**Product**
A column-type bag unloading manipulator. It takes full sacks off a pallet one at a time, empties each over the plant's own knife and hopper, and drops the empty skin.

**Who and why**
- Feed mills, seed plants and mortar works with one or two fitters.
- People now lift and slit every sack by hand, in dust.

**Targets**
- Load at the wrist: 120 kg, gripper included, of which up to 70 kg is sack.
- Reach: 2,200 mm from the machine's axis, working in to 1,300 mm, over 300° around it.
- Sack tops from 280 to 1,500 mm above the floor, unloaded layer by layer.
- Sacks: paper or woven plastic, at least 100 mm thick and 700 mm long.
- 200 sacks an hour; 15,000 hours before the guides are renewed.

**Site**
- Footprint within 1,000 × 1,000 mm; roof beams at 3.8 m.
- Machine at most 1,200 kg, for the plant's fork truck.
- Supply: 400 V three-phase, 6.75 kW of installed drives; air at 6 bar. The control cabinet stands apart.
- Dusty indoor air.

**Safety and service**
- A stop, power cut or broken drive part must not let an axis or a sack fall.
- Motors are changed with hand tools while the machine stands.
- Tool face to ISO 9409-1-125-6-M10, so that other grippers fit.

**Making and cost**
- 60 a year, by a steel fabricator with a machine shop.
- Its mill reaches 1.2 m in one clamping; there is no budget for casting patterns.
- Works cost: €30,000 without the cabinet.

The designer's answer:

## What hangs at 2.2 m

I allow 40 kg for the wrist, 60 for the gripper and 70 for the sack: 170 kg at full reach. With a 65 kg arm and a 130 kg carriage, the lift carries 365 kg, or 3.6 kN. These masses are estimates.

The tilting moment about the slewing axis is 170 × 9.81 × 2.2 = 3.7 kN·m. The arm adds 0.9 and the carriage about 0.6, which makes 5.2 kN·m.

## Keeping gravity off the joints

| Choice | Option | At the brief's limits |
|---|---|---|
| Arm | Pitching arm on the column | Its joint holds over 3 kN·m all day |
| | Boom sliding through the column | Going from 2,200 to 1,300 mm pushes 900 mm of tail out behind |
| | **Lifted arm, swinging level** | Only the lift works against gravity |
| Lift | Counterweight | Balancing half the sack too takes 330 kg: 1,030 + 330 breaks 1,200 kg |
| | **Ball screw with brakes** | Gravity asks 3,600 × 0.02 / (2π) = 11.5 N·m |
| Gripper | Suction | Woven sacks leak, and a slit sack goes slack |
| | Fork underneath | Stands between sack and knife |
| | **Crossing tines** | Hold the skin while the contents fall |

The shoulder stands 750 mm out and the arm adds 1,450 mm. With 130° of swing each way, the wrist comes in to √(750² + 1450² − 2·750·1450·cos 50°) = 1,126 mm. The fork's throat therefore stands 305 mm behind the shoulder axis. Slew turns ±165°.

## A column from two tubes

Two 250 × 100 × 5 tubes stand 190 mm apart, with the screw between them. Together they have a section modulus of about 410 cm³, so 5.2 kN·m gives 13 MPa. Stiffness governs: with the carriage at the top, the column's slope lowers the wrist by about 2.5 mm.

Each size 35 rail lies on two 1,040 mm pads, because the mill cannot reach 2,080 mm in one clamping. The second pair is clocked on the first. The welded foot is not faced; shims at its twelve bolts set the rails plumb. This and the welded structure serve the cost aim, since castings would need patterns.

The roller blocks stand 253 mm apart. About 4.8 kN·m at the rails gives 4.8 / 0.253 / 2 = 9.5 kN a block. I take 10.4 kN as the cycle's mean. Life is (73 / (1.5 × 10.4))^(10/3) × 100 km = 17,000 km.

## What each axis asks and gets

| Axis | Needs | Has |
|---|---|---|
| Slew | 1,030 kg·m² to 60°/s in 0.6 s: 1,800 N·m | 1,200 rated, 3,000 peak; 150:1 |
| Lift | 3.6 kN, 4.0 while speeding up | 5 kN rated, 500 mm/s |
| Shoulder | 407 kg·m² to 90°/s in 0.5 s: 1,280 N·m | 750 rated, 2,200 peak; 156:1 |
| Wrist | About 9 kg·m² to 180°/s in 0.3 s: 94 N·m | 190 rated; 100:1 |
| Tines, each row | 343 N at the tips × 0.205 m: 70 N·m | 80 rated |

The slewing ring is good for 45 kN·m. At peak, the pinion presses sideways with 3,000 / 0.192 / cos 20° = 16.6 kN, against the gearbox's 20 kN. The drive plate lies 308 mm above the floor. An upright 213 mm motor would leave 95 mm for a gearbox, so the motor lies flat behind a right-angle one.

The shoulder reducer's bearings take 4 kN·m against 2.9. A bearing under the arm steadies it.

The lift motor drives the screw by a toothed belt. A second brake, of 32 N·m, sits on the screw itself, so a broken belt drops nothing.

## Tines that enter by one hole

Eleven tines stand in rows of five and six at 120 mm pitch, staggered so that the rows cross with 40 mm between tines. They span 620 mm.

They start 23° inward and close to 61° while the lift follows, so each slides through one hole. The points go 76 mm deep at most and end at 235 × cos 61° − 50 = 64 mm. This sets the 100 mm sack.

Cylinders of Ø50 turn the shafts through 115 mm cranks. With no coil fed, check valves lock them. A comb-shaped stripper travels 190 mm, down to the tine points, and pushes the skin off.

## Materials and making

| Pieces | Material and process | What it asks of the shape |
|---|---|---|
| Base, column, carriage, arm, wrist housing | S235 plate and tube, cut and welded | Flat pieces; critical seats machined after welding |
| Saddle | Aluminium 6061-T6, cut and milled | Blocks and nut yoke share one seat |
| Gripper plates, legs, pillars | Aluminium 6061-T6, sawn, milled, turned | Bar sizes; saves load at the wrist |
| Tines, cranks, stripper | Stainless 304, turned, milled, laser-cut | One nut holds each tine, so they change singly |
| Tine shafts | 42CrMo4, ground and nickel-plated | Flats and a stepped hole for each tine |
| Pinion | 16MnCr5, hobbed and case-hardened | Rounded spline corners against quench cracks |

Motors, reducers, slewing ring, rails, screw, cylinders, valves and bellows are bought.

## Sixteen lines through a turning column

Cables and air rise through the slewing ring from a 1.2 m slack loop: 165° / 1.2 m = 138° a metre. Nine lines go on through a hanging chain to the carriage, and six of them over the shoulder in an arched conduit. A rotary joint with a slip ring passes air and signals through the wrist.

## Putting it together and keeping it running

1. Lower the slew drive into the base, then the turntable with its ring. All ring bolts go in from below.
2. Bolt down the column; fit rails, screw and saddle. The screw's bearings are centred on the nut before they are tightened.
3. Add carriage, shoulder drive, arm, wrist and gripper.
4. Pull the cables; close chain, bellows and hatch.

The slew motor comes out through a 176 mm square hatch opening, and the lift motor through the rear door. Crush dampers catch a runaway and are then renewed; the slew's are behind a small cover in the drum.

## Check against the brief

- **Wrist load:** the drives are sized for 70 kg of sack and a 60 kg gripper. The gripper's 50 kg share is missed by about 10 kg. Before release, the buyer must agree to 60 kg plus the latches named below. The sums above carry 130 kg; the latches' weight is still to be added.
- **Reach:** met, 2,200 mm out as asked, 1,126 mm in for 1,300, 330° around for 300°.
- **Sack heights:** met. The shafts travel from 285 to 1,885 mm. The lowest sack needs 330 mm; the highest needs 1,712 mm at first touch.
- **Sack size:** 76 mm of bite and 620 mm of span fit. The legs stand 670 mm apart inside, over the ends of a 700 mm sack. Reaching 55 mm below the shafts, they would press 5 mm into its top; they reach 45 mm, and clear a level top by 5 mm. Sacks with raised ends are to be tested, and so is whether paper and woven skins bear at least 343 / 5 = 69 N at each tine of the row of five without tearing.
- **Rate:** to be tested. At full speed, the whole lift down and up takes 2 × 1.6 / 0.5 = 6.4 s and a half turn and back 6 s, of the 18 s available.
- **Guide life:** met by calculation. At 3.2 m a sack, 17,000 km is about 26,500 h, against 15,000.
- **Footprint:** met, 900 × 900 mm within 1,000 × 1,000.
- **Headroom:** met. The 0.8 m conduit can rise at most 0.4 m above its socket, to about 3.33 m at full lift, under beams at 3.8 m.
- **Mass:** met. The pieces add up to about 1,030 kg, which leaves 170 kg for cables, clamp and latches.
- **Supply:** met, 1.5 + 3 + 1.5 + 0.75 = 6.75 kW at 400 V; cylinders sized for 6 bar.
- **Nothing falls:** brakes and check valves cover a stop and a power cut, and the screw's brake a broken belt; to be tested. Missed for a break in the screw, its nut or its upper bearings, and for a burst tube or a broken rod, crank or pin between the valves and a row of tines. The machine can't be released without a spring-applied clamp on the carriage, which grips the rails as soon as the carriage falls faster than the screw lowers it, and a spring-set latch on each tine shaft, which holds the row shut without air or crank. The model still lacks both the clamp and the latches. The clamp's force on greased rails, its stopping distance and its room between the guide blocks are to be worked out, and the latch is to be sized for a hard stop of the lift.
- **Dust:** bellows, covers and sealed bearings; to be tested. Feed dust can explode: before release the buyer must name the site's zone, and the motors, brakes, switches, sensors, valves and slip ring must be chosen for it.
- **Motor changes:** openings provided; to be tested, above all turning the slew motor inside the drum.
- **Tool face:** met, with six M10 threads on a 125 mm circle, an 80 mm recess and a 10 mm dowel.
- **Cost:** not costed; the works cost at 60 a year is still to be worked out against €30,000. Welded plate and tube, shims in place of a faced column foot, and bought drives serve it.

Weak spots: a loaded slew runaway brings 660 J to a 700 J damper, before the latches add ½ × 2.2² × 1.05² = 3 J a kilogram, so the damper must be checked again with their weight; and the tines have only 10 N·m in hand at rest and about 2 while the lift speeds up: too little to carry a sack unless the latches bear it.

design.py (build123d, millimetres) builds the pieces and their assembly, and ends with product, the parts list, where each made piece names the folder of its shop programs. Its other words: bodies: what moves as one, the first standing still; joins: how the copies of a body hold; joints: a tree, each at 0 in the pose drawn; loops: pins that close a linkage; couples: gears, screws, belts and cables; cables: drawn only; order: each copy with the way it comes from, and how far; show: about six seconds of the product at work; stands: false if it is held, hung or bolted down; mounted: what a wall, door or bench holds; slings: cloth or cord fast to two bodies; carries: the load of its use; yearly: how many are made in a year; spec: the ratings, loads, sizes and flows of such a product; drives: what moves each axis; tools: tool points with their payload; unit: two parts of one bought reducer or screw. Part 1 of 6:

FILE: design.py
"""Column-type bag unloading manipulator: slew, lift, shoulder and wrist, with a tine gripper."""

import math
from functools import cache

from build123d import *


def ring(count, pitch_d, start=0, centre=(0, 0)):
    """Points at even steps on a circle."""
    turns = [math.radians(start + 360 * k / count) for k in range(count)]
    return [(centre[0] + pitch_d / 2 * math.cos(a), centre[1] + pitch_d / 2 * math.sin(a)) for a in turns]


def corners(across, along, centre=(0, 0)):
    """The four corners of a rectangle."""
    return [(centre[0] + i * across / 2, centre[1] + j * along / 2) for i in (-1, 1) for j in (-1, 1)]


def pair(x, y=0):
    """A point and its mirror image."""
    return [(-x, y), (x, y)]


def pinwheel(x, y):
    """A point, and the same a quarter, a half and three quarters of a turn on."""
    return [(x, y), (-y, x), (-x, -y), (y, -x)]


# Standard sizes
PITCH = {3: 0.5, 4: 0.7, 5: 0.8, 6: 1, 8: 1.25, 10: 1.5, 12: 1.75, 16: 2}
CLEAR = {3: 3.4, 4: 4.5, 5: 5.5, 6: 6.6, 8: 9, 10: 11, 12: 13.5, 16: 17.5}
COUNTERBORE = {8: (15, 9), 10: (18, 11), 12: (20, 13)}
LEAD_IN = 0.5  # chamfer on seats, spigots and turned edges
EDGE_BREAK, CORNER_BREAK = 0.4, 1  # off the cut edges and plate corners that a hand meets; small pieces are tumbled
PILOT_PLAY = 0.05  # off the diameter of each spigot
BEARING_GRIP, JOURNAL_GRIP = 0.03, 0.02  # interference of pressed outer rings and bushes, and of inner rings
FIT_UP = 0.5  # a side, between the rolled skirt and the turntable
BORING = 1  # left a side on seats that are bored after welding
RUN = 0.05  # running gap inside bought units
SWITCH_D, SWITCH_L, SWITCH_GAP, SWITCH_LEAD = 12, 60, 2, 5  # inductive switches M12 x 1
EARTH_AT = {"base": (-55, 290), "column": (-70, 134), "carriage": (0, -365), "arm": (20, 160), "gripper": (80, -85)}  # M6
LUG_T, LUG_L, LUG_D = 1.5, 20, 9
CLIP_ALONG, CLIP_ASIDE, CLIPPED = 45, 12, ("base", "column")  # clips that keep the slew's twist off the lugs
SHIM_T = 1  # laminated shims, peeled to suit, take up the bow of a weldment at each of its bolts
ALIGN = 1.5  # a side, for the ball screw's bearings to be centred on its nut before they are tightened
# Crush dampers with 25 of stroke take a runaway at full speed and load, and are then renewed. A limit switch cuts the drive before each is met:
# with the rotor, and the drive's push in the 20 ms that the cut takes, the slew brings 660 J and the shoulder 630 J; the lift brings 420 J
BUFFER, LIFT_BUFFER = (32, 45, 8), (32, 75, 8)  # diameter, height, stud

# Cables and hose: each one's diameter, and its place across and over in the bundle
LINES = {"lift power": (13, 25, 1), "lift encoder": (7, 21, 16), "low limit": (SWITCH_LEAD, 12, -22), "lift home": (SWITCH_LEAD, 21, -15),
         "brake": (6, -8, -17), "screw encoder": (5, -13, 13), "top limit": (SWITCH_LEAD, -3, 19),
         "shoulder encoder": (7, -17, -5), "wrist encoder": (7, -11, 3), "sensors": (8, -8, -7), "shoulder switches": (6, -3, 11),
         "valves": (10, 2, 1), "air": (10, 2, -13), "earth": (4, 6, 16), "wrist power": (9, 13, 7), "shoulder power": (11, 13, -6)}
CHAINED = ("shoulder encoder", "wrist encoder", "sensors", "shoulder switches", "valves", "air", "earth", "wrist power", "shoulder power")
LINE_GRIP = 0.3  # off each line's diameter, in a clamp or a gland
LOOM_D, LOOM_STEM, LOOM_W, LOOM_T = 68, 95, 24, 4  # split clamps at both ends of the slew's cable loop
LOOM_LUG, LOOM_SCREWS, STAR_SQUEEZE = (104, 8), pair(45), 1  # each shuts on a rubber star with a way for every line
LOOM_OUT, LOOM_ANGLE, LOOM_Z = 270, 60, 450
GLAND_D, GLAND_FLATS, GLAND_H, GLAND_REACH = 32, 42, 24, 8  # M32 x 1.5
GLAND_WAYS = {"Motor gland": {"shoulder power": -5, "shoulder encoder": 7}, "Valve gland": {"valves": -3, "earth": 7}, "Hose gland": {"air": 0}}
GUARD_T, GUARD_LIP = 2, 5  # rubber guards on the cut edges that lines pass

# Axes
SHOULDER_OUT, ARM_REACH = 750, 1450
SHOULDER_POSE, WRIST_POSE = -75, 18
SLEW_RANGE, SHOULDER_RANGE, WRIST_RANGE, TINE_SWING = 165, 130, 180, 61
LIFT_DOWN, LIFT_UP, STRIP_STROKE = 600, 1000, 190
LIMIT_PAST = 0.4  # degrees beyond their ranges, slew and shoulder trip a limit switch

# Servo motors: frame, length, pilot, bolt circle, screw, shaft, shaft length, key width
SLEW_MOTOR = (130, 213, 110, 145, 8, 22, 57, 6)
LIFT_MOTOR = (180, 312, 114.3, 200, 12, 35, 79, 10)
SHOULDER_MOTOR = (130, 183, 110, 145, 8, 22, 57, 6)
WRIST_MOTOR = (80, 140, 70, 90, 6, 19, 35, 6)

# Base
BASE_W, BASE_T, BASE_R = 900, 30, 50
BASE_HOLE = 640
ANCHOR_D, ANCHORS = 22, pinwheel(410, -340) + pinwheel(0, -420)  # for M20 anchors
JACKS = pinwheel(410, 340)  # M16 levelling screws
DRUM_D, DRUM_T, DRUM_TOP = 670, 6, 350
GUSSET_T, GUSSET_OUT, GUSSET_STEP, GUSSET_R = 20, 608, 214, 52
GUSSET_WAIST, GUSSET_NECK = 490, 448
GUSSET_EYE, GUSSET_EYES = 45, [(405, 297), (550, 151)]
HOOK_D, HOOK_H, HOOK_L, HOOK_R, HOOK_AT, HOOK_ASIDE, HOOK_SUNK = 14, 55, 85, 25, 510, 28, 20
TAG_L, TAG_H, TAG_T, TAG_Z, TAG_ANGLE, TAG_SCREWS = 100, 28, 2, 295, -92, 6.5  # zero plate; its screws in degrees
HATCH_W, HATCH_H, HATCH_Z, HATCH_Y, HATCH_T, FRAME_T = 220, 220, 160, 333, 5, 25
HATCH_OPENING, HATCH_SCREWS = (176, 176), corners(198, 198)  # the slew motor passes through
SOCKET_AT, SOCKET_CUT, SOCKET_SCREWS = (0, 22), (112, 36), corners(130, 32)  # size 24B housing
AIR_INLET_AT, AIR_INLET_D = (0, -40), 16
HATCH_NIPPLE = (60, -40)  # greases the pinion
STOP_ANGLE, STOP_WINDOW = 180, 40  # degrees; the slew's dampers are renewed through this window in the drum
STOP_COVER, STOP_COVER_H, STOP_COVER_T, STOP_COVER_Z, STOP_COVER_SCREWS = 50, 55, 2, 330, (-22.5, 22.5)  # its width and screws in degrees

# Slew drive
SEAT_Z, SEAT_T, SEAT_BORE, SEAT_RECESS = 285, 25, 486, 2
DRIVE_D, DRIVE_T, DRIVE_RECESS = 566, 15, 3
DRIVE_Z = SEAT_Z + SEAT_T - SEAT_RECESS
CABLE_HOLE, DRIVE_WINDOW, DRIVE_WINDOWS = 130, 130, [(0, 165), (0, -165), (165, 0)]  # the inner bolts pass over these
RING_D, RING_TRACK, RING_H, RING_STEP = 550, 472, 48, 8  # crossed-roller slewing ring
RING_Z = DRIVE_Z + DRIVE_T - DRIVE_RECESS
RING_SEAT = (RING_TRACK - 2, RING_D + 2 * PILOT_PLAY)
OUTER_BOLTS, INNER_BOLTS = ring(24, 518, 7.5), ring(24, 432, 7.5)  # all go in from below, and are reached through the hatch
RING_THREAD, RING_PORT_OUT, RING_PORT_ANGLE = 30, 216, 60  # the port greases the raceway
RING_PORT, RING_WAY, UNION_ROOM = ring(1, 2 * RING_PORT_OUT, RING_PORT_ANGLE)[0], 3, 22  # a socket spanner reaches its union
MODULE, PINION_TEETH, RING_TEETH, SHIFT, BACKLASH = 4, 16, 96, 0.3, 0.08
PINION_X = -MODULE * (RING_TEETH - PINION_TEETH) / 2
PINION_Z, PINION_W, PINION_BORE = 333, 40, 32
SPLINES, SPLINE_D, SPLINE_W = 8, 38, 6  # ISO 14 spline 8 x 32 x 38
SPLINE_R = 0.5  # against cracks in the quench
END_PLATE_D, END_PLATE_T = 44, 6
GEARBOX_W, GEARBOX_PILOT, GEARBOX_DROP, GEARBOX_NOSE, GEARBOX_RATIO = 142, 130, 152, 95, 25
GEARBOX_SCREWS, GEARBOX_FLANGE = ring(4, 165, 45), 16
NOZZLE_AT, NOZZLE_H, NOZZLE_L = (PINION_X + 10, 80), 30, 40  # greases the pinion, which takes it to every tooth of the ring
STOP_OUT, STOP_L, STOP_D, STOP_H, STOP_FOOT = 302, 104, 35, 48, 13  # stop block and dog, each a finger on a foot
FINGER_W, FINGER_TAPER, STOP_BUFFER_Z = 30, 6, 32  # the taper sets the dog square to the buffer at half stroke
STOP_SCREWS, STOP_DOWEL, STOP_DOWEL_IN = pair(39), 16, 14
STOP_AT, DOG_AT = ring(2, 2 * STOP_OUT, STOP_ANGLE)
SLEW_TRIP = SLEW_RANGE + LIMIT_PAST + math.degrees(math.asin(FINGER_W / 2 / STOP_OUT))  # of the dog's leading flank
SLEW_SWITCHES = [DOG_AT] + [ring(1, 2 * STOP_OUT, side * SLEW_TRIP)[0] for side in (1, -1)]  # home and both limits
SEAT_DRAINS, DRIVE_DRAINS = ring(4, 610, 45), ring(4, 400, 45)

# Turntable
TABLE_D, TABLE_T, TABLE_BORE, TABLE_RECESS = 650, 25, 390, 3
TABLE_DRAINS = ring(4, 520)
TABLE_Z = RING_Z + RING_STEP + RING_H - TABLE_RECESS
SKIRT_T, SKIRT_Z, SKIRT_TOP, RIM_BORE = 5, 357, 451, 605
SKIRT_SCREW_Z, SKIRT_SCREWS = 386, [-80 + 120 * k + side for k in range(3) for side in (-4, 4)]
COVER_D, COVER_T, COVER_GAP = 640, 2, 2
COVER_Z = SKIRT_TOP - SKIRT_T - COVER_T
GREASE_AT, GREASE_W, GREASE_H, GREASE_THREAD, GREASE_BLEED_THREAD = (160, 222), 30, 45, 12, 10
CLINCH_HOLE = 5.4  # for self-clinching nuts M4

# Column
FOOT_D, FOOT_T, FOOT_HOLE, FOOT_PORT = 620, 20, (160, 200), 40
TABLE_TOP = TABLE_Z + TABLE_T
FOOT_Z = TABLE_TOP + SHIM_T
FOOT_BOLTS, FOOT_DOWELS, COVER_SCREWS = ring(12, 570, 15), ring(2, 570, 60), ring(4, 570)
COLUMN_W, COLUMN_TOP, CAP_T = 390, 3050, 10
POST_W, POST_D, POST_T, POST_R, POST_Y = 100, 250, 5, 10, 20
POST_X, POST_Z = (COLUMN_W - POST_W) / 2, FOOT_Z + FOOT_T
POST_L, CHANNEL = COLUMN_TOP - CAP_T - POST_Z, COLUMN_W - 2 * POST_W
FRONT, BACK = POST_Y - POST_D / 2, POST_Y + POST_D / 2
POST_PORT, PORT_IN_Z, PORT_OUT_Z, PORT_SMALL, PORT_TOP_Z = 50, 520, 1940, 25, 2990  # cable ways
BACK_T, BACK_Z = 4, 1000
DOOR_W, DOOR_Z, DOOR_H, DOOR_T, DOOR_SCREWS = 280, 735, 560, 2, corners(250, 500) + pair(125)
RIB_T, RIB_FRONT, RIB_LEVELS = 6, 0, (1450, 1900, 2350)
CAP_NOSE, CAP_NOSE_W, CAP_HOLE, LID_D, LID_T = -145, 326, 160, 200, 2
PAD_T, PAD_STEP, PAD_L = 12, 2, 1040  # two lengths under each rail
PAD_W = POST_W - 2 * POST_R  # welded at the post's corners, so that its side walls take the rail's pull
RUNNER_W, RUNNER_Z = 15, 450  # strips that carry the pads' outer edges on down, behind the lower bellows
RAIL_W, RAIL_H, RAIL_L, RAIL_Z, RAIL_PITCH = 34, 29, 2080, 1945, 80  # size 35 profile rail
RAIL_Y = FRONT - PAD_T + PAD_STEP
RAIL_HOLES, PAD_HOLES = [[(0, RAIL_PITCH * (k - (count - 1) / 2)) for k in range(count)] for count in (26, 13)]
BLOCK_W, BLOCK_L, BLOCK_BODY, BLOCK_H, BLOCK_HOLES, BLOCK_LEVELS = 100, 152, 106, 48, corners(82, 62), (1616, 1869)
BELLOWS_FRONT, BELLOWS_FLANK, BELLOWS_CLOTH, BELLOWS_T = -176, 29, 0.5, 2  # BELLOWS_T: the end frames
BELLOWS_CUFF, BELLOWS_EASE, BELLOWS_OPEN = 85, (8, 8, 10, 10, 14), 37  # the pack of spare folds, the flanks that lift off it, and the number of open ones
UPPER_FOLDS, LOWER_FOLDS = 34, 40  # each opens to 54 and shuts to 2: the upper bellows shuts to 70, in 105 of room at the top of the lift
BELLOWS_BACK = FRONT - PAD_T - 2  # its flanks run clear of the pads
BELLOWS_LIP, BELLOWS_SCREW_X, BELLOWS_SCREW_Y, BELLOWS_TOP_SCREWS = -202, 160, -195, pair(140, -128)

# Lift drive
SCREW_D, SCREW_LEAD, SCREW_Y, JOURNAL, BRAKE_JOURNAL = 40, 20, -57, 30, 25
PULLEY_TEETH, BELT_PITCH, BELT_L, BELT_W, PULLEY_Z = 34, 8, 480, 30, 902
PULLEY_D = PULLEY_TEETH * BELT_PITCH / math.pi - 1.4
LIFT_MOTOR_Y = SCREW_Y + (BELT_L - PULLEY_TEETH * BELT_PITCH) / 2
MOTOR_SHELF_Z, MOTOR_SHELF_T, MOTOR_SHELF_FRONT, MOTOR_SLIDE, PULLEY_PASS = 870, 12, -55, 8, 100
SHELF_T, SHELF_NOSE, SHELF_NOSE_W, SHELF_BACK, LOW_SHELF_Z, TOP_SHELF_Z = 25, -140, 170, 40, 965, 2855
LOW_SHELF_TOP = LOW_SHELF_Z + SHELF_T
SHELF_BUFFER = (0, -122)
TRIP_X, TRIP_Y, TRIP_W, TRIP_T, TRIP_H, TRIP_FOOT = 73, -80, 40, 3, 135, 32  # brackets of the switches that the yoke passes
TRIP_SLOT, TRIP_SLOT_AT, TRIP_SCREWS = 44, 99, pair(12, 22)
TRIP_HOME, TRIP_LIMIT = 12, 3  # before and beyond the end of travel; the buffers are met 30 below and 9 above
SCREW_BEARING, SCREW_SHOULDER = (30, 62, 16), 54  # a pair of 7206 above, and a 6206 below that slides to let the screw grow
SUPPORT_W, SUPPORT_T, SUPPORT_SPIGOT, SUPPORT_SPIGOT_H, SUPPORT_SEAT = 93, 18, 75, 9, 14  # support unit FF30
SUPPORT_SCREWS, SUPPORT_FLOOR, FLOAT_HOLE = ring(4, 95, 45), 7, 8 + 2 * ALIGN
HEAD_D, HEAD_H, HEAD_SPIGOT, HEAD_SPIGOT_H, HEAD_FLOOR, HEAD_ROOM = 150, 70, 100, 10, 8, 100
HEAD_Z = TOP_SHELF_Z + SHELF_T + SHIM_T
HEAD_SEAT = HEAD_FLOOR + 2 * SCREW_BEARING[2]
RETAINER_GAP = 0.6  # under the retainer, so that it bears on the outer rings alone; its screws take 3 N m
HEAD_STEP = HEAD_SEAT - RETAINER_GAP
HEAD_SCREWS, RETAINER_SCREWS, BRAKE_SCREWS = ring(4, 124, 45), ring(4, 80), ring(3, 132, 90)
RETAINER_D, RETAINER_T, BRAKE_H = 96, 8, 55
ENCODER_D, ENCODER_H = 58, 22  # on the brake: it tells when the screw no longer follows the motor
ENCODER_BORE, ENCODER_HUB, ENCODER_PLAY = 12, 20, 0.02  # its hollow shaft sits on a pin at the end of the screw
ENCODER_COLLAR_D, ENCODER_COLLAR_H, ENCODER_COLLAR_GAP, ENCODER_SCREW = 26, 8, 1, (4, 6)  # a set screw in the collar grips the pin
NUT_D, NUT_L, NUT_FLANGE, NUT_FLANGE_T, NUT_FLATS = 63, 110, 93, 14, 70  # DIN 69051-5 nut; the yoke rests on its flange
NUT_SCREWS = [p for start in (-45, -15, 15, 45) for p in ring(2, 78, start)]  # hole pattern 2
YOKE_Z, YOKE_H, YOKE_W, YOKE_BAR, YOKE_WAIST, YOKE_SCREWS = 1695, 76, 160, 55, 100, corners(120, 40)
YOKE_SLOT, YOKE_DOWELS, YOKE_DOWEL_IN = SCREW_D + 1, pair(60), 15  # the slot passes the screw
YOKE_DOWEL_D, DOWEL_SLOT_L = 10, 14  # one dowel stands in a round hole; the other in a level slot, which takes up the error in their distance

# Carriage
SADDLE_W, SADDLE_H, SADDLE_T, SADDLE_Z = 500, 405, 24, 1540
SADDLE_Y, SADDLE_MID, SADDLE_TOP = RAIL_Y - BLOCK_H, SADDLE_Z + SADDLE_H / 2, SADDLE_Z + SADDLE_H
SADDLE_WINDOW, SADDLE_WINDOW_LEVELS = (140, 110), (1625, 1850)
EDGE_SCREW_LEVELS = 1690, 1920  # two screws blank the threads for a dial gauge, with which the rails are aligned
LEDGE_H, LEDGE_X, LEDGE_PLAY = 3, POST_X + BLOCK_W / 2, 1  # the right-hand blocks lie against a ledge
DIVIDER, DIVIDER_AT, DIVIDER_SCREWS = (40, 70, 20), (-223, 1750), [(0, -25), (0, 25)]  # greases the four blocks and the nut
BACKPLATE_T, BACKPLATE_WINDOW = 15, (310, 310)
BACKPLATE_Y = SADDLE_Y - SADDLE_T - SHIM_T - BACKPLATE_T
CARRIAGE_SCREWS = corners(444, 330) + corners(444, 210)
CHEEK_X, CHEEK_T, CHEEK_TAPER, CHEEK_Z = 182, 8, 10, 1550
CHEEK_SETBACK = 8  # behind the throat's face, so that the buffers have their whole stroke before the arm meets steel
CHEEK_WINDOWS, CHEEK_WINDOW_W = [(s, z, h) for s in (76, 178) for z, h in ((1821, 128), (1652, 70))], 67
THROAT_Y, THROAT_T, THROAT_WINDOW, THROAT_WINDOW_Z = -445, 10, (180, 86), 1664
THROAT_PORT, THROAT_PORT_Z = (140, 64), 1803
ANVIL_W, ANVIL_H, ANVIL_X, ANVIL_OUT = 35, 50, 98, 21  # pads under the deck, whose buffers meet the arm with their whole faces
ANVIL_LEAN = SHOULDER_RANGE + 3 - 90  # square to the arm at half stroke
NOSE_D, NOSE_Z, NOSE_H = 290, 1745, 115
NOSE_SKIRT, NOSE_FACE, NOSE_SEAT, NOSE_ROOF, NOSE_BORE = 274, 250, 50, 93, 140
NOSE_HOLES = ring(4, 264, 45)  # hold it while it is bored
CONDUIT_Y, CONDUIT_D, CONDUIT_SCREWS = -540, 48, corners(58, 58)
CONDUIT_HOLE = 55  # the fitting's collar lines it
LIMIT_OUT = 230  # from the shoulder's axis to the two switches that look down on the arm
SWITCH_BOX, SWITCH_BOX_AT, SWITCH_BOX_SCREWS = (90, 30, 20), (0, -410), pair(38)  # gathers the shoulder's three switches on one cable
LEAD_GLAND = (-80, -580)  # for the shoulder motor's leads
SILL_T, SILL_BACK, SILL_SCREWS, SILL_DOWELS = 20, -325, corners(220, 56, (0, -378)), pair(60, -378)
SILL_SEAT, SILL_SEAT_W = 1, 277  # the jaw's seat and dowel holes are cut in one set-up with the reducer's seat
JAW_T, JAW_Z, JAW_R = 20, 1555, 90
SILL_Z = JAW_Z + JAW_T - SILL_SEAT
JAW_HOLES = pair(25, -345) + pair(60, -660)  # hold it while it is bored
JAW_BEARING, JAW_SHOULDER, JAW_SWITCH = (50, 80, 16), 72, 66  # 6010
JAW_GLAND = (-60, -348)  # the home switch's lead goes up through jaw and sill
JAW_PLAY, JAW_FLOAT = 0.03, 2  # its outer ring slides in the seat, clear of the floor
REDUCER_D, REDUCER_FLANGE, REDUCER_FLANGE_T, REDUCER_OUT, REDUCER_RATIO = 202, 238, 25, 170, 156
REDUCER_SCREWS, OUTPUT_SCREWS = ring(16, 222, 11.25), ring(12, 124, 15)
ADAPTER_D, ADAPTER_T, ADAPTER_W, ADAPTER_H, ADAPTER_CORNER = 215, 15, 150, 55, 18
ADAPTER_SCREWS, ADAPTER_SPIGOT, ADAPTER_BORE = ring(4, 188), 14, 60
ADAPTER_PORT, ADAPTER_PORT_THREAD, DRAIN_THREAD = (20, 35), 10, 12  # the reducer's grease goes in here and out through its output
SEAL_CORD, SEAL_GROOVE = 3, (4, 2.4)  # O-rings; width and depth of their grooves
SEAL_LEAD, SEAL_SLOPE = 2, 30  # depth and degrees of the lead-in on each bore that an O-ring enters
SEAL_FLARE = 2 * SEAL_LEAD * math.tan(math.radians(SEAL_SLOPE))
MOTOR_SEAL_D, CASE_SEAL_Z = 116, 64

# Cable chain
CHAIN_X, CHAIN_W, CHAIN_T, CHAIN_R, CHAIN_TOP, CHAIN_LOW, CHAIN_LINK = -264, 110, 45, 125, 1550, 885, 75
CHAIN_INSIDE = 86  # its nine lines lie side by side, each with over a tenth of its diameter to spare
CLAMP_W, CLAMP_H, CLAMP_T, CLAMP_SCREWS = 122, 24, 3, pair(48)
RELIEF_RISE = 70  # over each end of the chain, a split clamp grips every line
CHAIN_SCREW_Z, EAR_Z = CHAIN_TOP - CLAMP_H / 2, 1500
CHAIN_RISE = 3 * CHAIN_LINK  # of the fixed end over the moving one: about three links hang straight at each end of the lift
ANGLE_Z = CHAIN_SCREW_Z + CHAIN_RISE + RELIEF_RISE / 2
CHAIN_BACK = BACKPLATE_Y + 2 * CHAIN_R
ANGLE_T, ANGLE_H, ANGLE_L, ANGLE_FOOT, ANGLE_SCREWS = 6, 100, 135, 70, [(45, -35), (45, 35)]

# Arm
ARM_W, ARM_H, ARM_T, ARM_Z, ARM_L = 210, 140, 5, 1595, 1520
ARM_TOP, ARM_IN = ARM_Z + ARM_H, ARM_W - 2 * ARM_T
HUB_T, HUB_RECESS, HUB_BORE, COLLAR_T, COLLAR_BORE, STUB_SCREWS = 30, 3, 80, 20, 150, ring(6, 175, 30)
STUB_T, STUB_SPIGOT, STUB_NECK = 10, 5, 60
STUB_BORE, STUB_THREAD = GLAND_D - 1.5, 12  # the air hose leaves the arm through it, by a gland
BOSS_H, BOSS_SPIGOT, BOSS_FLOOR, BOSS_WALL, BOSS_BORE, BOSS_SCREWS = 35, 12, 25, 10, 60, ring(4, 104)
ARM_RIBS, ARM_RIB_HOLE = (-520, -1280), 80
STOP_RIB_X, STOP_RIB_T, STOP_RIB_SLOT = -267, 8, (70, 90)  # backs both walls where the buffers meet them
SHOULDER_TRIP = SHOULDER_RANGE + LIMIT_PAST + math.degrees(math.asin(ARM_W / 2 / LIMIT_OUT))  # of the arm's leading edge
SHOULDER_LIMITS = [ring(1, 2 * LIMIT_OUT, side * SHOULDER_TRIP - 90, (0, -SHOULDER_OUT))[0] for side in (-1, 1)]
HAND_HOLES, HAND_HOLE, HAND_COVER, HAND_COVER_T = (-400, -865), (130, 100), (170, 140), 2  # for drawing and plugging the leads
HAND_SCREWS = corners(150, 120)
PIPE_X, PIPE_D, PIPE_T, PIPE_H, PIPE_SCREW = -272, 65, 8, 177, 18
TIP_PIPE_X, TIP_PIPE_D, TIP_PIPE_T, TIP_PIPE_H, TIP_PIPE_DROP = -1147, 50, 8, 139, 16
PIPE_FLANGE_D, PIPE_FLANGE_T, PIPE_FLANGE_SCREWS = 96, 5, ring(4, 78, 45)
TOP_GLAND_X, LOW_GLAND_X, TIP_CONDUIT_D = -811, -985, 30
SENSOR_GLAND_X, SENSOR_GLAND_D, SENSOR_GLAND_H = -165, 16, 15  # M16 x 1.5, where the sensor cable leaves the arm clear of the jaw
EYE_X, EYE_DROP = -750, 24
EYE_BOSS_D, EYE_BOSS_T = 36, 8
CONDUIT_SUNK = PIPE_H + 2 * ARM_T, 30  # in the standpipes, whose screws catch in their corrugations; the first lines the skin's hole

# Wrist
NECK_D, NECK_H, NECK_SPIGOT, NECK_BORE = 140, 20, 6, 40
NECK_X = ARM_REACH - ARM_L
ROOF_T, ROOF_EAR, WRIST_W, WRIST_L, WRIST_H, WRIST_WALL = 10, 160, 214, 490, 120, 12
WRIST_Z = ARM_Z - BOSS_H - NECK_H - ROOF_T - WRIST_H
WRIST_PORTS, WRIST_PORT = pair(150, 66), (110, 60)
BOX_L, BOX_W, BOX_T, BOX_R, BOX_CAP = 400, 100, 3, 6, 15
BOX_WINDOW, BOX_SLOT, BOX_SLOTS, BOX_PLUG, BOX_PLUGS = (104, 100), (50, 8), corners(334, 62), 50, pair(115)
HOSE_RISE, BOX_TOP_SCREW = 22, (-75, 39)  # the screw blanks a thread for a cable tie's mount
CLEAT_W, CLEAT_H, CLEAT_T, CLEAT_SCREWS = 32, 104, 6, [(4, z) for z in (-34, 0, 34)]
FLOOR_T, FLOOR_SCREWS = 12, [(x, y) for y in (-215, -110, 0, 110, 215) for x, _ in pair((WRIST_W - WRIST_WALL) / 2)]
TURNER_W, TURNER_H, TURNER_PILOT, TURNER_OUT, TURNER_BORE, TURNER_RATIO = 160, 70, 140, 130, 44, 100
TURNER_NOSE, TURNER_AXIS, TURNER_SCREWS, TURNER_OUT_SCREWS = 125, 54, corners(134, 134), ring(6, 100, 15)
WRIST_SWITCH, FLAG_AT, FLAG_H = (0, 103), (-103, 0), 25  # the pin is found a quarter turn from straight, high above the screws' heads
UNION_D, UNION_H, UNION_DROP, UNION_STAY = 56, 35, 60, (60, 60)  # rotary joint for the air and the gripper's leads
GRIP_Y, GRIP_DROP, GRIP_H, GRIP_LANE = 100, 25, 35, 11  # clamp for the hose and the cable before the rotary joint
MOTOR_ENTRY = {"sleeve": (-4, 0, 28)}  # holes in the ports' rubber plates: along, up, diameter
SIGNAL_ENTRY = {"valves": (30, 10, 10.5), "sensors": (0, 15, 8.5), "earth": (-25, 14, 4.5)}
BOARD_W, BOARD_L, BOARD_T, BOARD_Y, BOARD_LIFT, BOARD_SCREWS = 120, 70, 1.6, 185, 10, corners(110, 60)
BOARD_PLUGS = {"valves in": (27.5, 24), "sensors out": (-18, 24), "gripper": (3.5, -24), "home": (-34, -24)}
TOOL_D, TOOL_H, TOOL_Z, TOOL_SEAT = 160, 39, 1355, 3
TOOL_RECESS, TOOL_RECESS_H, TOOL_SCREWS, TOOL_DOWEL = 80, 8, ring(6, 125, 30), (62.5, 0)  # ISO 9409-1-125-6-M10

# Gripper
PLATE_T, TOP_PLATE, MAIN_PLATE, MAIN_Z = 20, (500, 170), (720, 320), 1100
MAIN_TOP, TOP_Z = MAIN_Z + PLATE_T, TOOL_Z - PLATE_T
PILLAR_D, PILLARS = 25, corners(190, 80)
PILLAR_FOOT_D, PILLAR_FOOT_H, PILLAR_FLOOR = 40, 20, 5
TRUNK_D, TRUNK_BORE, TRUNK_SPIGOT, TRUNK_PORT, TRUNK_PORT_Z, TRUNK_TURN = 100, 70, 4, 40, 130, -65
TRUNK_PIN = (0, 45)  # keeps the port toward the valves
HOSE_HOLE, HOSE_HOLES = 40, [(25, -95), (175, -85), (-175, 85)]
LEG_T, LEG_W, LEG_L, LEG_SCREWS = 25, 65, 260, pair(18)  # the legs end 5 above the sack's top
LEG_X, LEG_Y = (MAIN_PLATE[0] - LEG_T) / 2, (MAIN_PLATE[1] - LEG_W) / 2
# Through a tine's hole, a shaft yields under 6 kN on its middle tine: nearly twice the dead weight of all that the lift carries
SHAFT_D, SHAFT_Y, SHAFT_Z, SHAFT_L, SHAFT_FLAT, SHAFT_FLAT_W = 35, 135, 885, 721, 15, 26
BUSH_D, SHAFT_PLAY = 39, 0.08  # for a wrapped bush
TIE_D, TIE_Y, TIE_Z, SIDE_TIE_Z, SIDE_TIE_SEAT = 16, 104, 942, 858, 14
TINE_PITCH, FRONT_TINES, REAR_TINES = 120, 5, 6
TINE_D, TINE_SLIM, TINE_L, TINE_STRAIGHT, TINE_POINT, TINE_ROOT, TINE_THREAD = 20, 14, 235, 70, 38, 12, 12
TINE_SEAT, TINE_SHANK, TINE_SHANK_L, TINE_PLAY, TINE_ROOT_R = 14, 16, 17, 0.05, 0.4  # the shank takes the bending, on a flat wider than the shoulder
TINE_FLATS, TINE_FLATS_L, TINE_FLATS_Z = 17, 14, -28  # for a spanner
STAB_HEIGHT = 50  # of the shafts over the sack, when the tines are shut
CRANK_X, CRANK_R, CRANK_T, CRANK_HUB, CRANK_EYE, CRANK_PIN, CROSS_PIN = 95, 115, 15, 55, 28, 12, 8
RAM_D, RAM_CAP, RAM_BORE, RAM_ROD, RAM_L, RAM_STROKE, TRUNNION_Y, TRUNNION_D = 58, 66, 50, 20, 185, 110, 40, 16
TRANSMITTER, TRANSMITTER_Y = (8, 115, 12), 40  # reads the piston's stroke from the side of each barrel
HANGER_W, HANGER_T, HANGER_FOOT, HANGER_SCREWS = 40, 12, (84, 12), pair(33)
HANGER_BORE = 18  # for a wrapped bush
HANGER_X = (RAM_CAP + HANGER_T) / 2 + 0.5
PUSHER_W, PUSHER_L, PUSHER_SCREWS = 64, 170, corners(45, 90)
PUSHER_TAIL, PUSHER_HOLE = 65, 60  # its tail stands in the trunk
STRIPPER, STRIPPER_T, STRIPPER_Z, STRIPPER_SLOT, STRIPPER_SPINE = (650, 330), 5, 840, 56, 50
BAR_L, BAR_W, BAR_H, BAR_SCREWS = 600, 30, 25, pair(100) + pair(270)  # stiffens the stripper
GUIDE_D, GUIDE_L, GUIDES, GUIDE_SCREWS, GUIDE_PASS = 16, 545, pair(290, -90), ring(4, 38, 45), 18
UPRIGHT_T, VALVE_X, VALVE_POST, VALVE_CORNER, GAUGE_Z = 20, 275, (80, 244), 18, 200
VALVE_SCREWS, SENSOR_X, SENSOR_POST, SENSOR_PIN_Z, WASHER_T = (45, 110), -265, (55, 215), 100, 2.5
UPRIGHT_Y, UPRIGHT_SCREWS = -(MAIN_PLATE[1] - UPRIGHT_T) / 2, pair(17)
RELEASE, RELEASE_AT, RELEASE_SCREWS, RELEASE_INLETS = (64, 30, 30), (322, -20), pair(26), (-15, -5, 5, 15)  # lets locked air out

# Reducer inputs (diameter, length, pinion) and hoses
SLEW_HUB, SHOULDER_HUB, WRIST_HUB = (40, 83), (40, 70, (26, 120)), (32, 59)
AIR_D, TUBE_D = LINES["air"][0], 8
VALVE_X_AT, VALVE_PORT_Y = {"strip": 13, "front": 32.5, "rear": 41.5}, {"out": 0, "back": 16}  # the tines' valve has twin outlets


# ---------------------------------------------------------------- features

UP, DOWN, LEFT, RIGHT, NEAR, FAR = (0, 0, 1), (0, 0, -1), (-1, 0, 0), (1, 0, 0), (0, -1, 0), (0, 1, 0)
CUT = Mode.SUBTRACT


def facing(way, level, points=((0, 0),)):
    """Places on a face that looks along way; level is its coordinate, the points give the other two."""
    axis = [abs(v) for v in way].index(1)
    return [Plane((*p[:axis], level, *p[axis:]), z_dir=way).location for p in points]


def radial(diameter, z, angles):
    """Places on a cylinder, looking outward."""
    return [Rot(0, 0, a) * facing(RIGHT, diameter / 2, [(0, z)])[0] for a in angles]


def moved(points, x=0, y=0):
    return [(a + x, b + y) for a, b in points]


def drill(places, d, depth):
    with Locations(*places):
        Cylinder(d / 2, depth, align=(Align.CENTER, Align.CENTER, Align.MAX), mode=CUT)


def tap(places, d, depth):
    """A blind thread, with the tap drill three pitches deeper."""
    drill(places, d, depth)
    drill(places, round(d - PITCH[d] + 0.01, 1), depth + 3 * PITCH[d])


def counterbore(places, d, through):
    drill(places, CLEAR[d], through)
    drill(places, *COUNTERBORE[d])


def seat(place, d, depth):
    """A bored seat with its lead-in."""
    drill([place], d, depth)
    with Locations(place):
        Cone(d / 2 - LEAD_IN / 2, d / 2 + LEAD_IN, 1.5 * LEAD_IN, align=(Align.CENTER, Align.CENTER, Align.MAX), mode=CUT)


def rims(piece, *levels):
    """The edges that lie level at those heights."""
    return piece.edges().filter_by(Plane.XY).filter_by(lambda edge: round(edge.center().Z, 3) in levels)


def block(x0, x1, y0, y1, z0, z1, mode=Mode.ADD):
    with Locations((x0, y0, z0)):
        Box(x1 - x0, y1 - y0, z1 - z0, align=Align.MIN, mode=mode)


def barrel(d, z0, z1, mode=Mode.ADD, on=Location()):
    with Locations(on * Pos(0, 0, (z0 + z1) / 2)):
        Cylinder(d / 2, z1 - z0, mode=mode)


def spin(profile, mode=Mode.ADD, about=Axis.Z):
    """Revolves a closed list of (diameter, z) about Z, or about X."""
    with BuildSketch(Plane.XZ if about == Axis.Z else Plane.ZX) as half:
        with BuildLine():
            Polyline([(d / 2, z) for d, z in profile], close=True)
        make_face()
    revolve(half.sketch, about, mode=mode)


def broken(*profile):
    """An anticlockwise (diameter, z) profile with a lead-in on each square outer corner."""
    out = []
    for a, b, c in zip(profile[-1:] + profile[:-1], profile, profile[1:] + profile[:1]):
        u, v = (Vector((q[0] - p[0]) / 2, q[1] - p[1]).normalized() for p, q in ((a, b), (b, c)))
        if b[0] and u.cross(v).Z > 0.99:
            out += [(b[0] + 2 * LEAD_IN * w.X, b[1] + LEAD_IN * w.Y) for w in (-u, v)]
        else:
            out.append(b)
    return out


def rod_profile(d, z0, z1):
    return broken((0, z0), (d, z0), (d, z1), (0, z1))


def outline(points, mode=Mode.ADD):
    """Adds a polygon to the sketch in hand."""
    add(Face(Wire.make_polygon(points)), mode=mode)


def both_sides(points):
    """An anticlockwise outline from its right half."""
    return [*points, *[(-x, y) for x, y in points[::-1]]]


def involute_gear(teeth, root, tip, thicker):
    """The face of a spur gear with a tooth on +X; thicker is added at the pitch circle."""
    pitch, angle = MODULE * teeth / 2, math.radians(20)
    base = pitch * math.cos(angle)
    half = (MODULE * (math.pi / 2 + 2 * SHIFT * math.tan(angle)) + thicker) / (2 * pitch) + math.tan(angle) - angle

    def flank(r, k, side, wider=0):
        roll = math.acos(min(base / r, 1))
        a = 2 * math.pi * k / teeth + side * (half + wider - math.tan(roll) + roll)
        return r * math.cos(a), r * math.sin(a)

    low = max(root, base + 0.3)
    with BuildSketch() as gear:
        with BuildLine():
            for k in range(teeth):
                for side in (-1, 1):
                    ThreePointArc(flank(low, k, side), flank((low + tip) / 2, k, side), flank(tip, k, side))
                Line(flank(tip, k, -1), flank(tip, k, 1))
                if low > root:
                    FilletPolyline(flank(low, k, 1), flank(root, k, 1, 0.007), flank(root, k + 1, -1, 0.007), flank(low, k + 1, -1), radius=0.3 * MODULE)
                else:
                    Line(flank(low, k, 1), flank(low, k + 1, -1))
        make_face()
    return gear.sketch


# ---------------------------------------------------------------- base

HOOKS = [Rot(0, 0, a) * Pos(HOOK_AT, side * HOOK_ASIDE) for a, side in ((-135, 1), (45, -1))]


@cache
def make_base_plate():
    with BuildPart() as plate:
        with BuildSketch():
            RectangleRounded(BASE_W, BASE_W, BASE_R)
            Circle(BASE_HOLE / 2, mode=CUT)
        extrude(amount=BASE_T)
        drill(facing(UP, BASE_T, ANCHORS), ANCHOR_D, BASE_T)
        chamfer(rims(plate, BASE_T), EDGE_BREAK)
        drill(facing(UP, BASE_T, JACKS), 16, BASE_T)
        drill([hook * Pos(0, 0, BASE_T) for hook in HOOKS], HOOK_D, BASE_T)
    return plate.part


HATCH_ANGLE = math.degrees(math.asin(HATCH_W / (DRUM_D - 2 * DRUM_T)))
TAG_SCREW_ANGLES = (-TAG_SCREWS, TAG_SCREWS)
STOP_WINDOW_H = DRUM_TOP - SEAT_Z - SEAT_T


@cache
def make_drum():
    with BuildPart() as drum:
        with BuildSketch():
            Circle(DRUM_D / 2)
            Circle(DRUM_D / 2 - DRUM_T, mode=CUT)
        extrude(amount=DRUM_TOP - BASE_T)
        chamfer(rims(drum, DRUM_TOP - BASE_T), EDGE_BREAK)
        with BuildSketch(Plane.XZ.rotated((0, 0, 90 - HATCH_ANGLE))):
            with Locations((DRUM_D / 2, HATCH_Z - BASE_T)):
                Rectangle(4 * DRUM_T, HATCH_H)
        revolve(axis=Axis.Z, revolution_arc=2 * HATCH_ANGLE, mode=CUT)
        with BuildSketch(Plane.XZ.rotated((0, 0, STOP_ANGLE - STOP_WINDOW / 2))):
            with Locations((DRUM_D / 2, DRUM_TOP - BASE_T)):
                Rectangle(4 * DRUM_T, STOP_WINDOW_H, align=(Align.CENTER, Align.MAX))
        revolve(axis=Axis.Z, revolution_arc=STOP_WINDOW, mode=CUT)
        drill(radial(DRUM_D, TAG_Z - BASE_T, [TAG_ANGLE + a for a in TAG_SCREW_ANGLES]), 5, 2 * DRUM_T)
        drill(radial(DRUM_D, STOP_COVER_Z - BASE_T, [STOP_ANGLE + a for a in STOP_COVER_SCREWS]), 5, 2 * DRUM_T)
    return drum.part


STOP_COVER_HOLES = radial(DRUM_D + 2 * STOP_COVER_T, STOP_COVER_Z - DRUM_TOP, STOP_COVER_SCREWS)


@cache
def make_stop_cover():
    """Curved to the drum about Z, its top edge on z = 0."""
    with BuildPart() as cover:
        with BuildSketch(Plane.XZ.rotated((0, 0, -STOP_COVER / 2))):
            with Locations((DRUM_D / 2, 0)):
                Rectangle(STOP_COVER_T, STOP_COVER_H, align=(Align.MIN, Align.MAX))
        revolve(axis=Axis.Z, revolution_arc=STOP_COVER)
        drill(STOP_COVER_HOLES, CLEAR[5], 2 * STOP_COVER_T)
    return cover.part


@cache
def make_gusset():
    with BuildPart() as gusset:
        with BuildSketch():
            with BuildLine():
                edge = FilletPolyline((GUSSET_OUT, BASE_T), (GUSSET_OUT, GUSSET_STEP), (GUSSET_WAIST, GUSSET_STEP),
                                      (GUSSET_NECK, DRUM_TOP), (DRUM_D / 2, DRUM_TOP), radius=GUSSET_R)
                Polyline(edge @ 1, (DRUM_D / 2, BASE_T), edge @ 0)
            make_face()
            with Locations(*GUSSET_EYES):
                Circle(GUSSET_EYE / 2, mode=CUT)
        extrude(amount=GUSSET_T)
        free = rims(gusset, 0, GUSSET_T).filter_by(lambda rim: rim.center().X > DRUM_D / 2 + 1 and rim.center().Y > BASE_T + 1)
        chamfer(free, EDGE_BREAK)  # both welded sides stay square
    return gusset.part


@cache
def make_hook():
    with BuildPart() as hook:
        with BuildLine(Plane.XZ):
            FilletPolyline((0, -HOOK_SUNK), (0, HOOK_H), (-HOOK_L, HOOK_H), radius=HOOK_R)
        with BuildSketch(Plane.XY.offset(-HOOK_SUNK)):
            Circle(HOOK_D / 2)
        sweep()
    return hook.part


def zero_plate_outline():
    return both_sides([(TAG_L / 2 - TAG_H / 2, -TAG_H / 2), (TAG_L / 2, 0), (TAG_L / 2 - TAG_H / 2, TAG_H / 2)])


@cache
def make_zero_plate():
    with BuildPart() as tag:
        with BuildSketch(Plane.YZ):
            outline(zero_plate_outline())
        extrude(amount=DRUM_D / 2 + TAG_T)
        barrel(DRUM_D + 2 * TAG_T, -TAG_H, TAG_H, Mode.INTERSECT)
        barrel(DRUM_D, -TAG_H, TAG_H, CUT)
        drill(radial(DRUM_D + 2 * TAG_T, 0, TAG_SCREW_ANGLES), CLEAR[5], 2 * TAG_T)
    return tag.part


@cache
def make_hatch_frame():
    with BuildPart() as frame:
        with BuildSketch():
            Rectangle(HATCH_W, HATCH_H)
            RectangleRounded(*HATCH_OPENING, FRAME_T, mode=CUT)
        extrude(amount=FRAME_T)
        drill(facing(UP, FRAME_T, HATCH_SCREWS), 6, FRAME_T)
    return frame.part


@cache
def make_hatch():
    with BuildPart() as hatch:
        with BuildSketch():
            RectangleRounded(HATCH_W - 4, HATCH_H - 4, 5)
            with Locations(SOCKET_AT):
                RectangleRounded(*SOCKET_CUT, 2, mode=CUT)
            with Locations(AIR_INLET_AT):
                Circle(AIR_INLET_D / 2 + 0.25, mode=CUT)
        extrude(amount=HATCH_T)
        drill(facing(UP, HATCH_T, HATCH_SCREWS), CLEAR[6], HATCH_T)
        drill(facing(UP, HATCH_T, moved(SOCKET_SCREWS, *SOCKET_AT)), 4, HATCH_T)
        drill(facing(UP, HATCH_T, [HATCH_NIPPLE]), 6, HATCH_T)
    return hatch.part


@cache
def make_seat_ring():
    with BuildPart() as plate:
        with BuildSketch():
            Circle(DRUM_D / 2 - DRUM_T)  # the drum is drawn tight round it before its seam is welded
            Circle(SEAT_BORE / 2, mode=CUT)
        extrude(amount=SEAT_T)
        seat(Pos(0, 0, SEAT_T), DRIVE_D, SEAT_RECESS)
        drill(facing(UP, SEAT_T, OUTER_BOLTS), CLEAR[12], SEAT_T)
        drill(facing(UP, SEAT_T, moved([p[::-1] for p in STOP_SCREWS], *STOP_AT)), CLEAR[10], SEAT_T)
        drill(facing(UP, SEAT_T, [STOP_AT]), STOP_DOWEL, SEAT_T)
        drill(facing(UP, SEAT_T, SLEW_SWITCHES), SWITCH_D, SEAT_T)
        drill(facing(UP, SEAT_T, ring(1, 2 * LOOM_OUT, LOOM_ANGLE)), 8, SEAT_T)
        drill(facing(UP, SEAT_T, SEAT_DRAINS), CLEAR[8], SEAT_T)
        drill(facing(UP, SEAT_T, moved([(0, 0), (-CLIP_ASIDE, -CLIP_ALONG)], *EARTH_AT["base"])), 6, SEAT_T)
    return plate.part


@cache
def make_drive_plate():
    with BuildPart() as plate:
        with BuildSketch():
            Circle(DRIVE_D / 2 - 2 * PILOT_PLAY)
            Circle(CABLE_HOLE / 2, mode=CUT)
            with Locations(*DRIVE_WINDOWS):
                Circle(DRIVE_WINDOW / 2, mode=CUT)
        extrude(amount=DRIVE_T)
        inner, outer, floor = RING_SEAT[0], RING_SEAT[1], DRIVE_T - DRIVE_RECESS
        spin([(inner, floor), (outer, floor), (outer, DRIVE_T - LEAD_IN), (outer + 2 * LEAD_IN, DRIVE_T), (inner, DRIVE_T)], CUT)
        seat(Pos(PINION_X, 0, DRIVE_T), GEARBOX_PILOT, DRIVE_T)
        drill(facing(UP, DRIVE_T, moved(GEARBOX_SCREWS, PINION_X)), 10, DRIVE_T)
        drill(facing(UP, DRIVE_T, [NOZZLE_AT]), 8, DRIVE_T)
        drill(facing(UP, DRIVE_T, OUTER_BOLTS), CLEAR[12], DRIVE_T)
        drill(facing(UP, DRIVE_T, DRIVE_DRAINS), CLEAR[8], DRIVE_T)
    return plate.part


PINION_TIP = MODULE * (PINION_TEETH + 2 + 2 * SHIFT)


@cache
def make_pinion():
    with BuildPart() as pinion:
        extrude(involute_gear(PINION_TEETH, PINION_TIP / 2 - 2.25 * MODULE, PINION_TIP / 2, -BACKLASH), PINION_W)
        seat(Pos(0, 0, PINION_W), PINION_BORE, PINION_W)
        seat(Rot(180, 0, 0), PINION_BORE, PINION_W)
        with BuildSketch():
            with PolarLocations(0, SPLINES):
                RectangleRounded(SPLINE_D / 2, SPLINE_W, SPLINE_R, align=(Align.MIN, Align.CENTER))
        extrude(amount=PINION_W, mode=CUT)
    return pinion.part


@cache
def make_end_plate():
    with BuildPart() as plate:
        with BuildSketch():
            Circle(END_PLATE_D / 2)
        extrude(amount=END_PLATE_T)
        drill(facing(UP, END_PLATE_T), CLEAR[12], END_PLATE_T)
    return plate.part


FINGER_LEAN = math.tan(math.radians(FINGER_TAPER))

STOP_FACES = [Rot(0, 0, 90 - side * 90) * Pos(FINGER_W / 2, 0, STOP_BUFFER_Z) * Rot(0, 0, -side * FINGER_TAPER) * Rot(0, 90, 0) for side in (-1, 1)]


def stop_finger():
    """A finger on a dowelled foot, wider toward +Y, which is away from the slew's axis."""
    block(-STOP_L / 2, STOP_L / 2, -STOP_D / 2, STOP_D / 2, 0, STOP_FOOT)
    with BuildSketch() as finger:
        outline(both_sides([(FINGER_W / 2 + y * FINGER_LEAN, y) for y in (-STOP_D / 2, STOP_D / 2)]))
    extrude(finger.sketch, STOP_H)
    drill(facing(UP, STOP_FOOT, STOP_SCREWS), 10, STOP_FOOT)
    drill(facing(DOWN, 0), STOP_DOWEL, STOP_DOWEL_IN + 2)


@cache
def make_stop_block():
    with BuildPart() as stop:
        stop_finger()
        tap(STOP_FACES, BUFFER[2], 9)
    return stop.part


@cache
def make_dog():
    with BuildPart() as dog:
        stop_finger()
    return dog.part


# ---------------------------------------------------------------- turntable and column


@cache
def make_turntable():
    with BuildPart() as table:
        with BuildSketch():
            Circle(TABLE_D / 2 - FIT_UP)
            Circle(TABLE_BORE / 2, mode=CUT)
        extrude(amount=TABLE_T)
        seat(Rot(180, 0, 0), RING_TRACK + 2 * PILOT_PLAY, TABLE_RECESS)
        drill(facing(UP, TABLE_T, INNER_BOLTS), 12, TABLE_T)
        drill(facing(UP, TABLE_T, FOOT_BOLTS), 16, TABLE_T)
        drill(facing(UP, TABLE_T, FOOT_DOWELS), 12, TABLE_T)
        drill(facing(UP, TABLE_T, TABLE_DRAINS), CLEAR[8], TABLE_T)
        drill(facing(UP, TABLE_T, [RING_PORT]), UNION_ROOM, TABLE_T)
        counterbore(facing(UP, TABLE_T, moved([p[::-1] for p in STOP_SCREWS], *DOG_AT)), 10, TABLE_T)
        drill(facing(UP, TABLE_T, [DOG_AT]), STOP_DOWEL, TABLE_T)
        tap(radial(TABLE_D, SKIRT_SCREW_Z - TABLE_Z, SKIRT_SCREWS), 8, 14)
    return table.part


@cache
def make_skirt():
    with BuildPart() as skirt:
        with BuildSketch():
            Circle(TABLE_D / 2 + SKIRT_T)
            Circle(TABLE_D / 2, mode=CUT)
        extrude(amount=SKIRT_TOP - SKIRT_T - SKIRT_Z)
        drill(radial(TABLE_D + 2 * SKIRT_T, SKIRT_SCREW_Z - SKIRT_Z, SKIRT_SCREWS), CLEAR[8], 2 * SKIRT_T)
    return skirt.part


@cache
def make_rim():
    with BuildPart() as rim:
        with BuildSketch():
            Circle(TABLE_D / 2 + SKIRT_T)
            Circle(RIM_BORE / 2, mode=CUT)
        extrude(amount=SKIRT_T)
        chamfer(rims(rim, SKIRT_T), EDGE_BREAK)
    return rim.part


BELLOWS_SCREWS = pair(BELLOWS_SCREW_X, BELLOWS_SCREW_Y)


@cache
def make_cover():
    with BuildPart() as cover:
        with BuildSketch():
            Circle(COVER_D / 2)
            with Locations((0, POST_Y)):
                RectangleRounded(COLUMN_W + 2 * COVER_GAP, POST_D + 2 * COVER_GAP, POST_R, mode=CUT)
            with Locations((0, FRONT)):
                RectangleRounded(2 * POST_X + PAD_W + 2 * COVER_GAP, 2 * (FRONT - CAP_NOSE + COVER_GAP), 2, mode=CUT)
        extrude(amount=COVER_T)
        drill(facing(UP, COVER_T, COVER_SCREWS + [GREASE_AT]), CLEAR[6], COVER_T)
        drill(facing(UP, COVER_T, BELLOWS_SCREWS), CLINCH_HOLE, COVER_T)
    return cover.part


GREASE_BLEED = facing(RIGHT, GREASE_W / 2, [(0, GREASE_H / 2)])[0]


@cache
def make_grease_block():
    with BuildPart() as piece:
        with BuildSketch():
            Rectangle(GREASE_W, GREASE_W)
        extrude(amount=GREASE_H)
        tap(facing(DOWN, 0) + facing(UP, GREASE_H), 6, GREASE_THREAD)
        drill(facing(UP, GREASE_H), 6 - PITCH[6], GREASE_H)
        drill([GREASE_BLEED], 6, GREASE_BLEED_THREAD)
        drill([GREASE_BLEED], 6 - PITCH[6], GREASE_W / 2)
    return piece.part


@cache
def make_foot():
    with BuildPart() as foot:
        with BuildSketch():
            Circle(FOOT_D / 2)
            with Locations((0, POST_Y)):
                RectangleRounded(*FOOT_HOLE, 30, mode=CUT)
                with Locations(*pair(POST_X)):
                    SlotOverall(POST_D - 50, POST_W - 40, rotation=90, mode=CUT)
        extrude(amount=FOOT_T)
        drill(facing(UP, FOOT_T, FOOT_BOLTS), CLEAR[16], FOOT_T)
        drill(facing(UP, FOOT_T, FOOT_DOWELS), 12, FOOT_T)
        drill(facing(UP, FOOT_T, [RING_PORT]), FOOT_PORT, FOOT_T)
        drill(facing(UP, FOOT_T, COVER_SCREWS + moved([(0, 0), (CLIP_ALONG, CLIP_ASIDE)], *EARTH_AT["column"])), 6, FOOT_T)
    return foot.part


def post_tube(side):
    """A length of 250 x 100 x 5 tube, with the threads for the door."""
    with BuildSketch() as section:
        RectangleRounded(POST_W, POST_D, POST_R)
        RectangleRounded(POST_W - 2 * POST_T, POST_D - 2 * POST_T, POST_R - POST_T, mode=CUT)
    extrude(section.sketch, POST_L)
    screws = [p for p in DOOR_SCREWS if p[0] * side > 0]
    drill(facing(FAR, POST_D / 2, moved(screws, -side * POST_X, DOOR_Z - POST_Z)), 5, POST_T)


@cache
def make_right_post():
    with BuildPart() as post:
        post_tube(1)
        drill(facing(LEFT, -POST_W / 2, [(0, LOOM_Z - POST_Z)]), 8, POST_T)
    return post.part


@cache
def make_left_post():
    with BuildPart() as post:
        post_tube(-1)
        drill(facing(RIGHT, POST_W / 2, [(0, PORT_IN_Z - POST_Z)]), POST_PORT, POST_T)
        drill(facing(RIGHT, POST_W / 2, [(0, PORT_TOP_Z - POST_Z)]), PORT_SMALL, POST_T)
        drill(facing(LEFT, -POST_W / 2, [(0, PORT_OUT_Z - POST_Z)]), POST_PORT, POST_T)
        drill(facing(LEFT, -POST_W / 2, moved(ANGLE_SCREWS, CHAIN_BACK - POST_Y, ANGLE_Z - POST_Z)), 5, POST_T)
    return post.part


@cache
def make_rail_pad():
    with BuildPart() as pad:
        with BuildSketch():
            Rectangle(PAD_W, PAD_L)
        extrude(amount=PAD_T)
        block(-PAD_W / 2, RAIL_W / 2, -PAD_L / 2, PAD_L / 2, PAD_T - PAD_STEP, PAD_T, CUT)  # leaves the rail's shoulder
        drill(facing(UP, PAD_T, PAD_HOLES), 8, PAD_T)
    return pad.part


@cache
def make_runner():
    with BuildPart() as runner:
        with BuildSketch():
            Rectangle(RUNNER_W, RAIL_Z - PAD_L - RUNNER_Z, align=(Align.CENTER, Align.MIN))
        extrude(amount=PAD_T)
    return runner.part


@cache
def make_back_plate():
    with BuildPart() as plate:
        with BuildSketch():
            Rectangle(CHANNEL, COLUMN_TOP - CAP_T - BACK_Z, align=(Align.CENTER, Align.MIN))
        extrude(amount=BACK_T)
    return plate.part


BACK_PLATE_Y = BACK - POST_R


@cache
def make_column_rib():
    with BuildPart() as rib:
        with BuildSketch():
            outline(both_sides([(CHANNEL / 2, RIB_FRONT), (CHANNEL / 2, BACK_PLATE_Y - BACK_T)]))
        extrude(amount=RIB_T)
    return rib.part


LIFT_MOTOR_SCREWS = ring(4, LIFT_MOTOR[3], 45, (0, LIFT_MOTOR_Y))


@cache
def make_motor_shelf():
    with BuildPart() as shelf:
        with BuildSketch():
            outline(both_sides([(CHANNEL / 2, MOTOR_SHELF_FRONT), (CHANNEL / 2, BACK)]))
            with Locations((0, LIFT_MOTOR_Y)):  # the motor slides to tension the belt
                SlotCenterToCenter(MOTOR_SLIDE, LIFT_MOTOR[2] + 2, rotation=90, mode=CUT)
                Rectangle(PULLEY_PASS, POST_D, align=(Align.CENTER, Align.MAX), mode=CUT)
            with Locations(*LIFT_MOTOR_SCREWS):
                SlotCenterToCenter(MOTOR_SLIDE, CLEAR[12], rotation=90, mode=CUT)
        extrude(amount=MOTOR_SHELF_T)
    return shelf.part


def shelf_plate(*switches):
    """A shelf between the posts, with its nose between the rails and the threads for a buffer and the switches' brackets."""
    with BuildSketch() as plan:
        outline(both_sides([(SHELF_NOSE_W / 2, SHELF_NOSE), (CHANNEL / 2, FRONT + POST_R), (CHANNEL / 2, SHELF_BACK)]))
    extrude(plan.sketch, SHELF_T)
    drill(facing(UP, SHELF_T, [SHELF_BUFFER]), LIFT_BUFFER[2], SHELF_T)
    drill(facing(UP, SHELF_T, [(x + aside, TRIP_Y - ahead) for x in switches for aside, ahead in TRIP_SCREWS]), 6, SHELF_T)


@cache
def make_low_shelf():
    with BuildPart() as shelf:
        shelf_plate(-TRIP_X, TRIP_X)
        drill(facing(UP, SHELF_T, [(0, SCREW_Y)]), SUPPORT_SPIGOT + 2 * ALIGN, SHELF_T)
        drill(facing(UP, SHELF_T, moved(SUPPORT_SCREWS, 0, SCREW_Y)), 8, SHELF_T)
    return shelf.part


@cache
def make_top_shelf():
    with BuildPart() as shelf:
        shelf_plate(-TRIP_X)
        drill(facing(UP, SHELF_T, [(0, SCREW_Y)]), HEAD_SPIGOT + 2 * ALIGN, SHELF_T)
        drill(facing(UP, SHELF_T, moved(HEAD_SCREWS, 0, SCREW_Y)), FLOAT_HOLE, SHELF_T)
    return shelf.part


def bent_angle(length, foot, width, t):
    """An angle with its heel on Z, its long leg along -X and its foot along +Y."""
    with BuildPart(mode=Mode.PRIVATE) as angle:
        with BuildSketch():
            Rectangle(length, foot, align=(Align.MAX, Align.MIN))
            with Locations((-t, t)):
                Rectangle(length, foot, align=(Align.MAX, Align.MIN), mode=CUT)
        extrude(amount=width / 2, both=True)
        for corner, radius in (((0, 0, 0), 2 * t), ((-t, t, 0), t)):
            fillet(angle.edges().filter_by(Axis.Z).sort_by_distance(corner)[0], radius)
    return angle.part


@cache
def make_switch_bracket():
    with BuildPart() as bracket:
        add(bent_angle(TRIP_H, TRIP_FOOT, TRIP_W, TRIP_T))
        with BuildSketch(Plane.XZ):  # the switch is set along the slot
            with Locations((-TRIP_SLOT_AT, 0)):
                SlotCenterToCenter(TRIP_SLOT, SWITCH_D + 0.5)
        extrude(amount=-TRIP_T, mode=CUT)
        drill(facing(RIGHT, 0, [(y, z) for z, y in TRIP_SCREWS]), CLEAR[6], TRIP_T)
    return bracket.part


LID_SCREWS = ring(4, LID_D - 20, 45)


@cache
def make_cap():
    with BuildPart() as cap:
        with BuildSketch():
            with Locations((0, POST_Y)):
                RectangleRounded(COLUMN_W, POST_D, POST_R)
            outline(both_sides([(CAP_NOSE_W / 2, CAP_NOSE), (CAP_NOSE_W / 2, FRONT)]))
            with Locations((0, SCREW_Y)):
                Circle(CAP_HOLE / 2, mode=CUT)
        extrude(amount=CAP_T)
        chamfer(rims(cap, 0, CAP_T), EDGE_BREAK)
        drill(facing(UP, CAP_T, moved(LID_SCREWS, 0, SCREW_Y) + BELLOWS_TOP_SCREWS), 5, CAP_T)
    return cap.part


@cache
def make_lid():
    with BuildPart() as lid:
        with BuildSketch():
            Circle(LID_D / 2)
        extrude(amount=LID_T)
        drill(facing(UP, LID_T, LID_SCREWS), CLEAR[5], LID_T)
    return lid.part


@cache
def make_door():
    with BuildPart() as door:
        with BuildSketch():
            RectangleRounded(DOOR_W, DOOR_H, 8)
            with GridLocations(80, 20, 2, 9):  # vents for the lift motor
                SlotOverall(64, 6, mode=CUT)
        extrude(amount=DOOR_T)
        chamfer(rims(door, 0, DOOR_T), EDGE_BREAK)
        drill(facing(UP, DOOR_T, DOOR_SCREWS), CLEAR[5], DOOR_T)
    return door.part
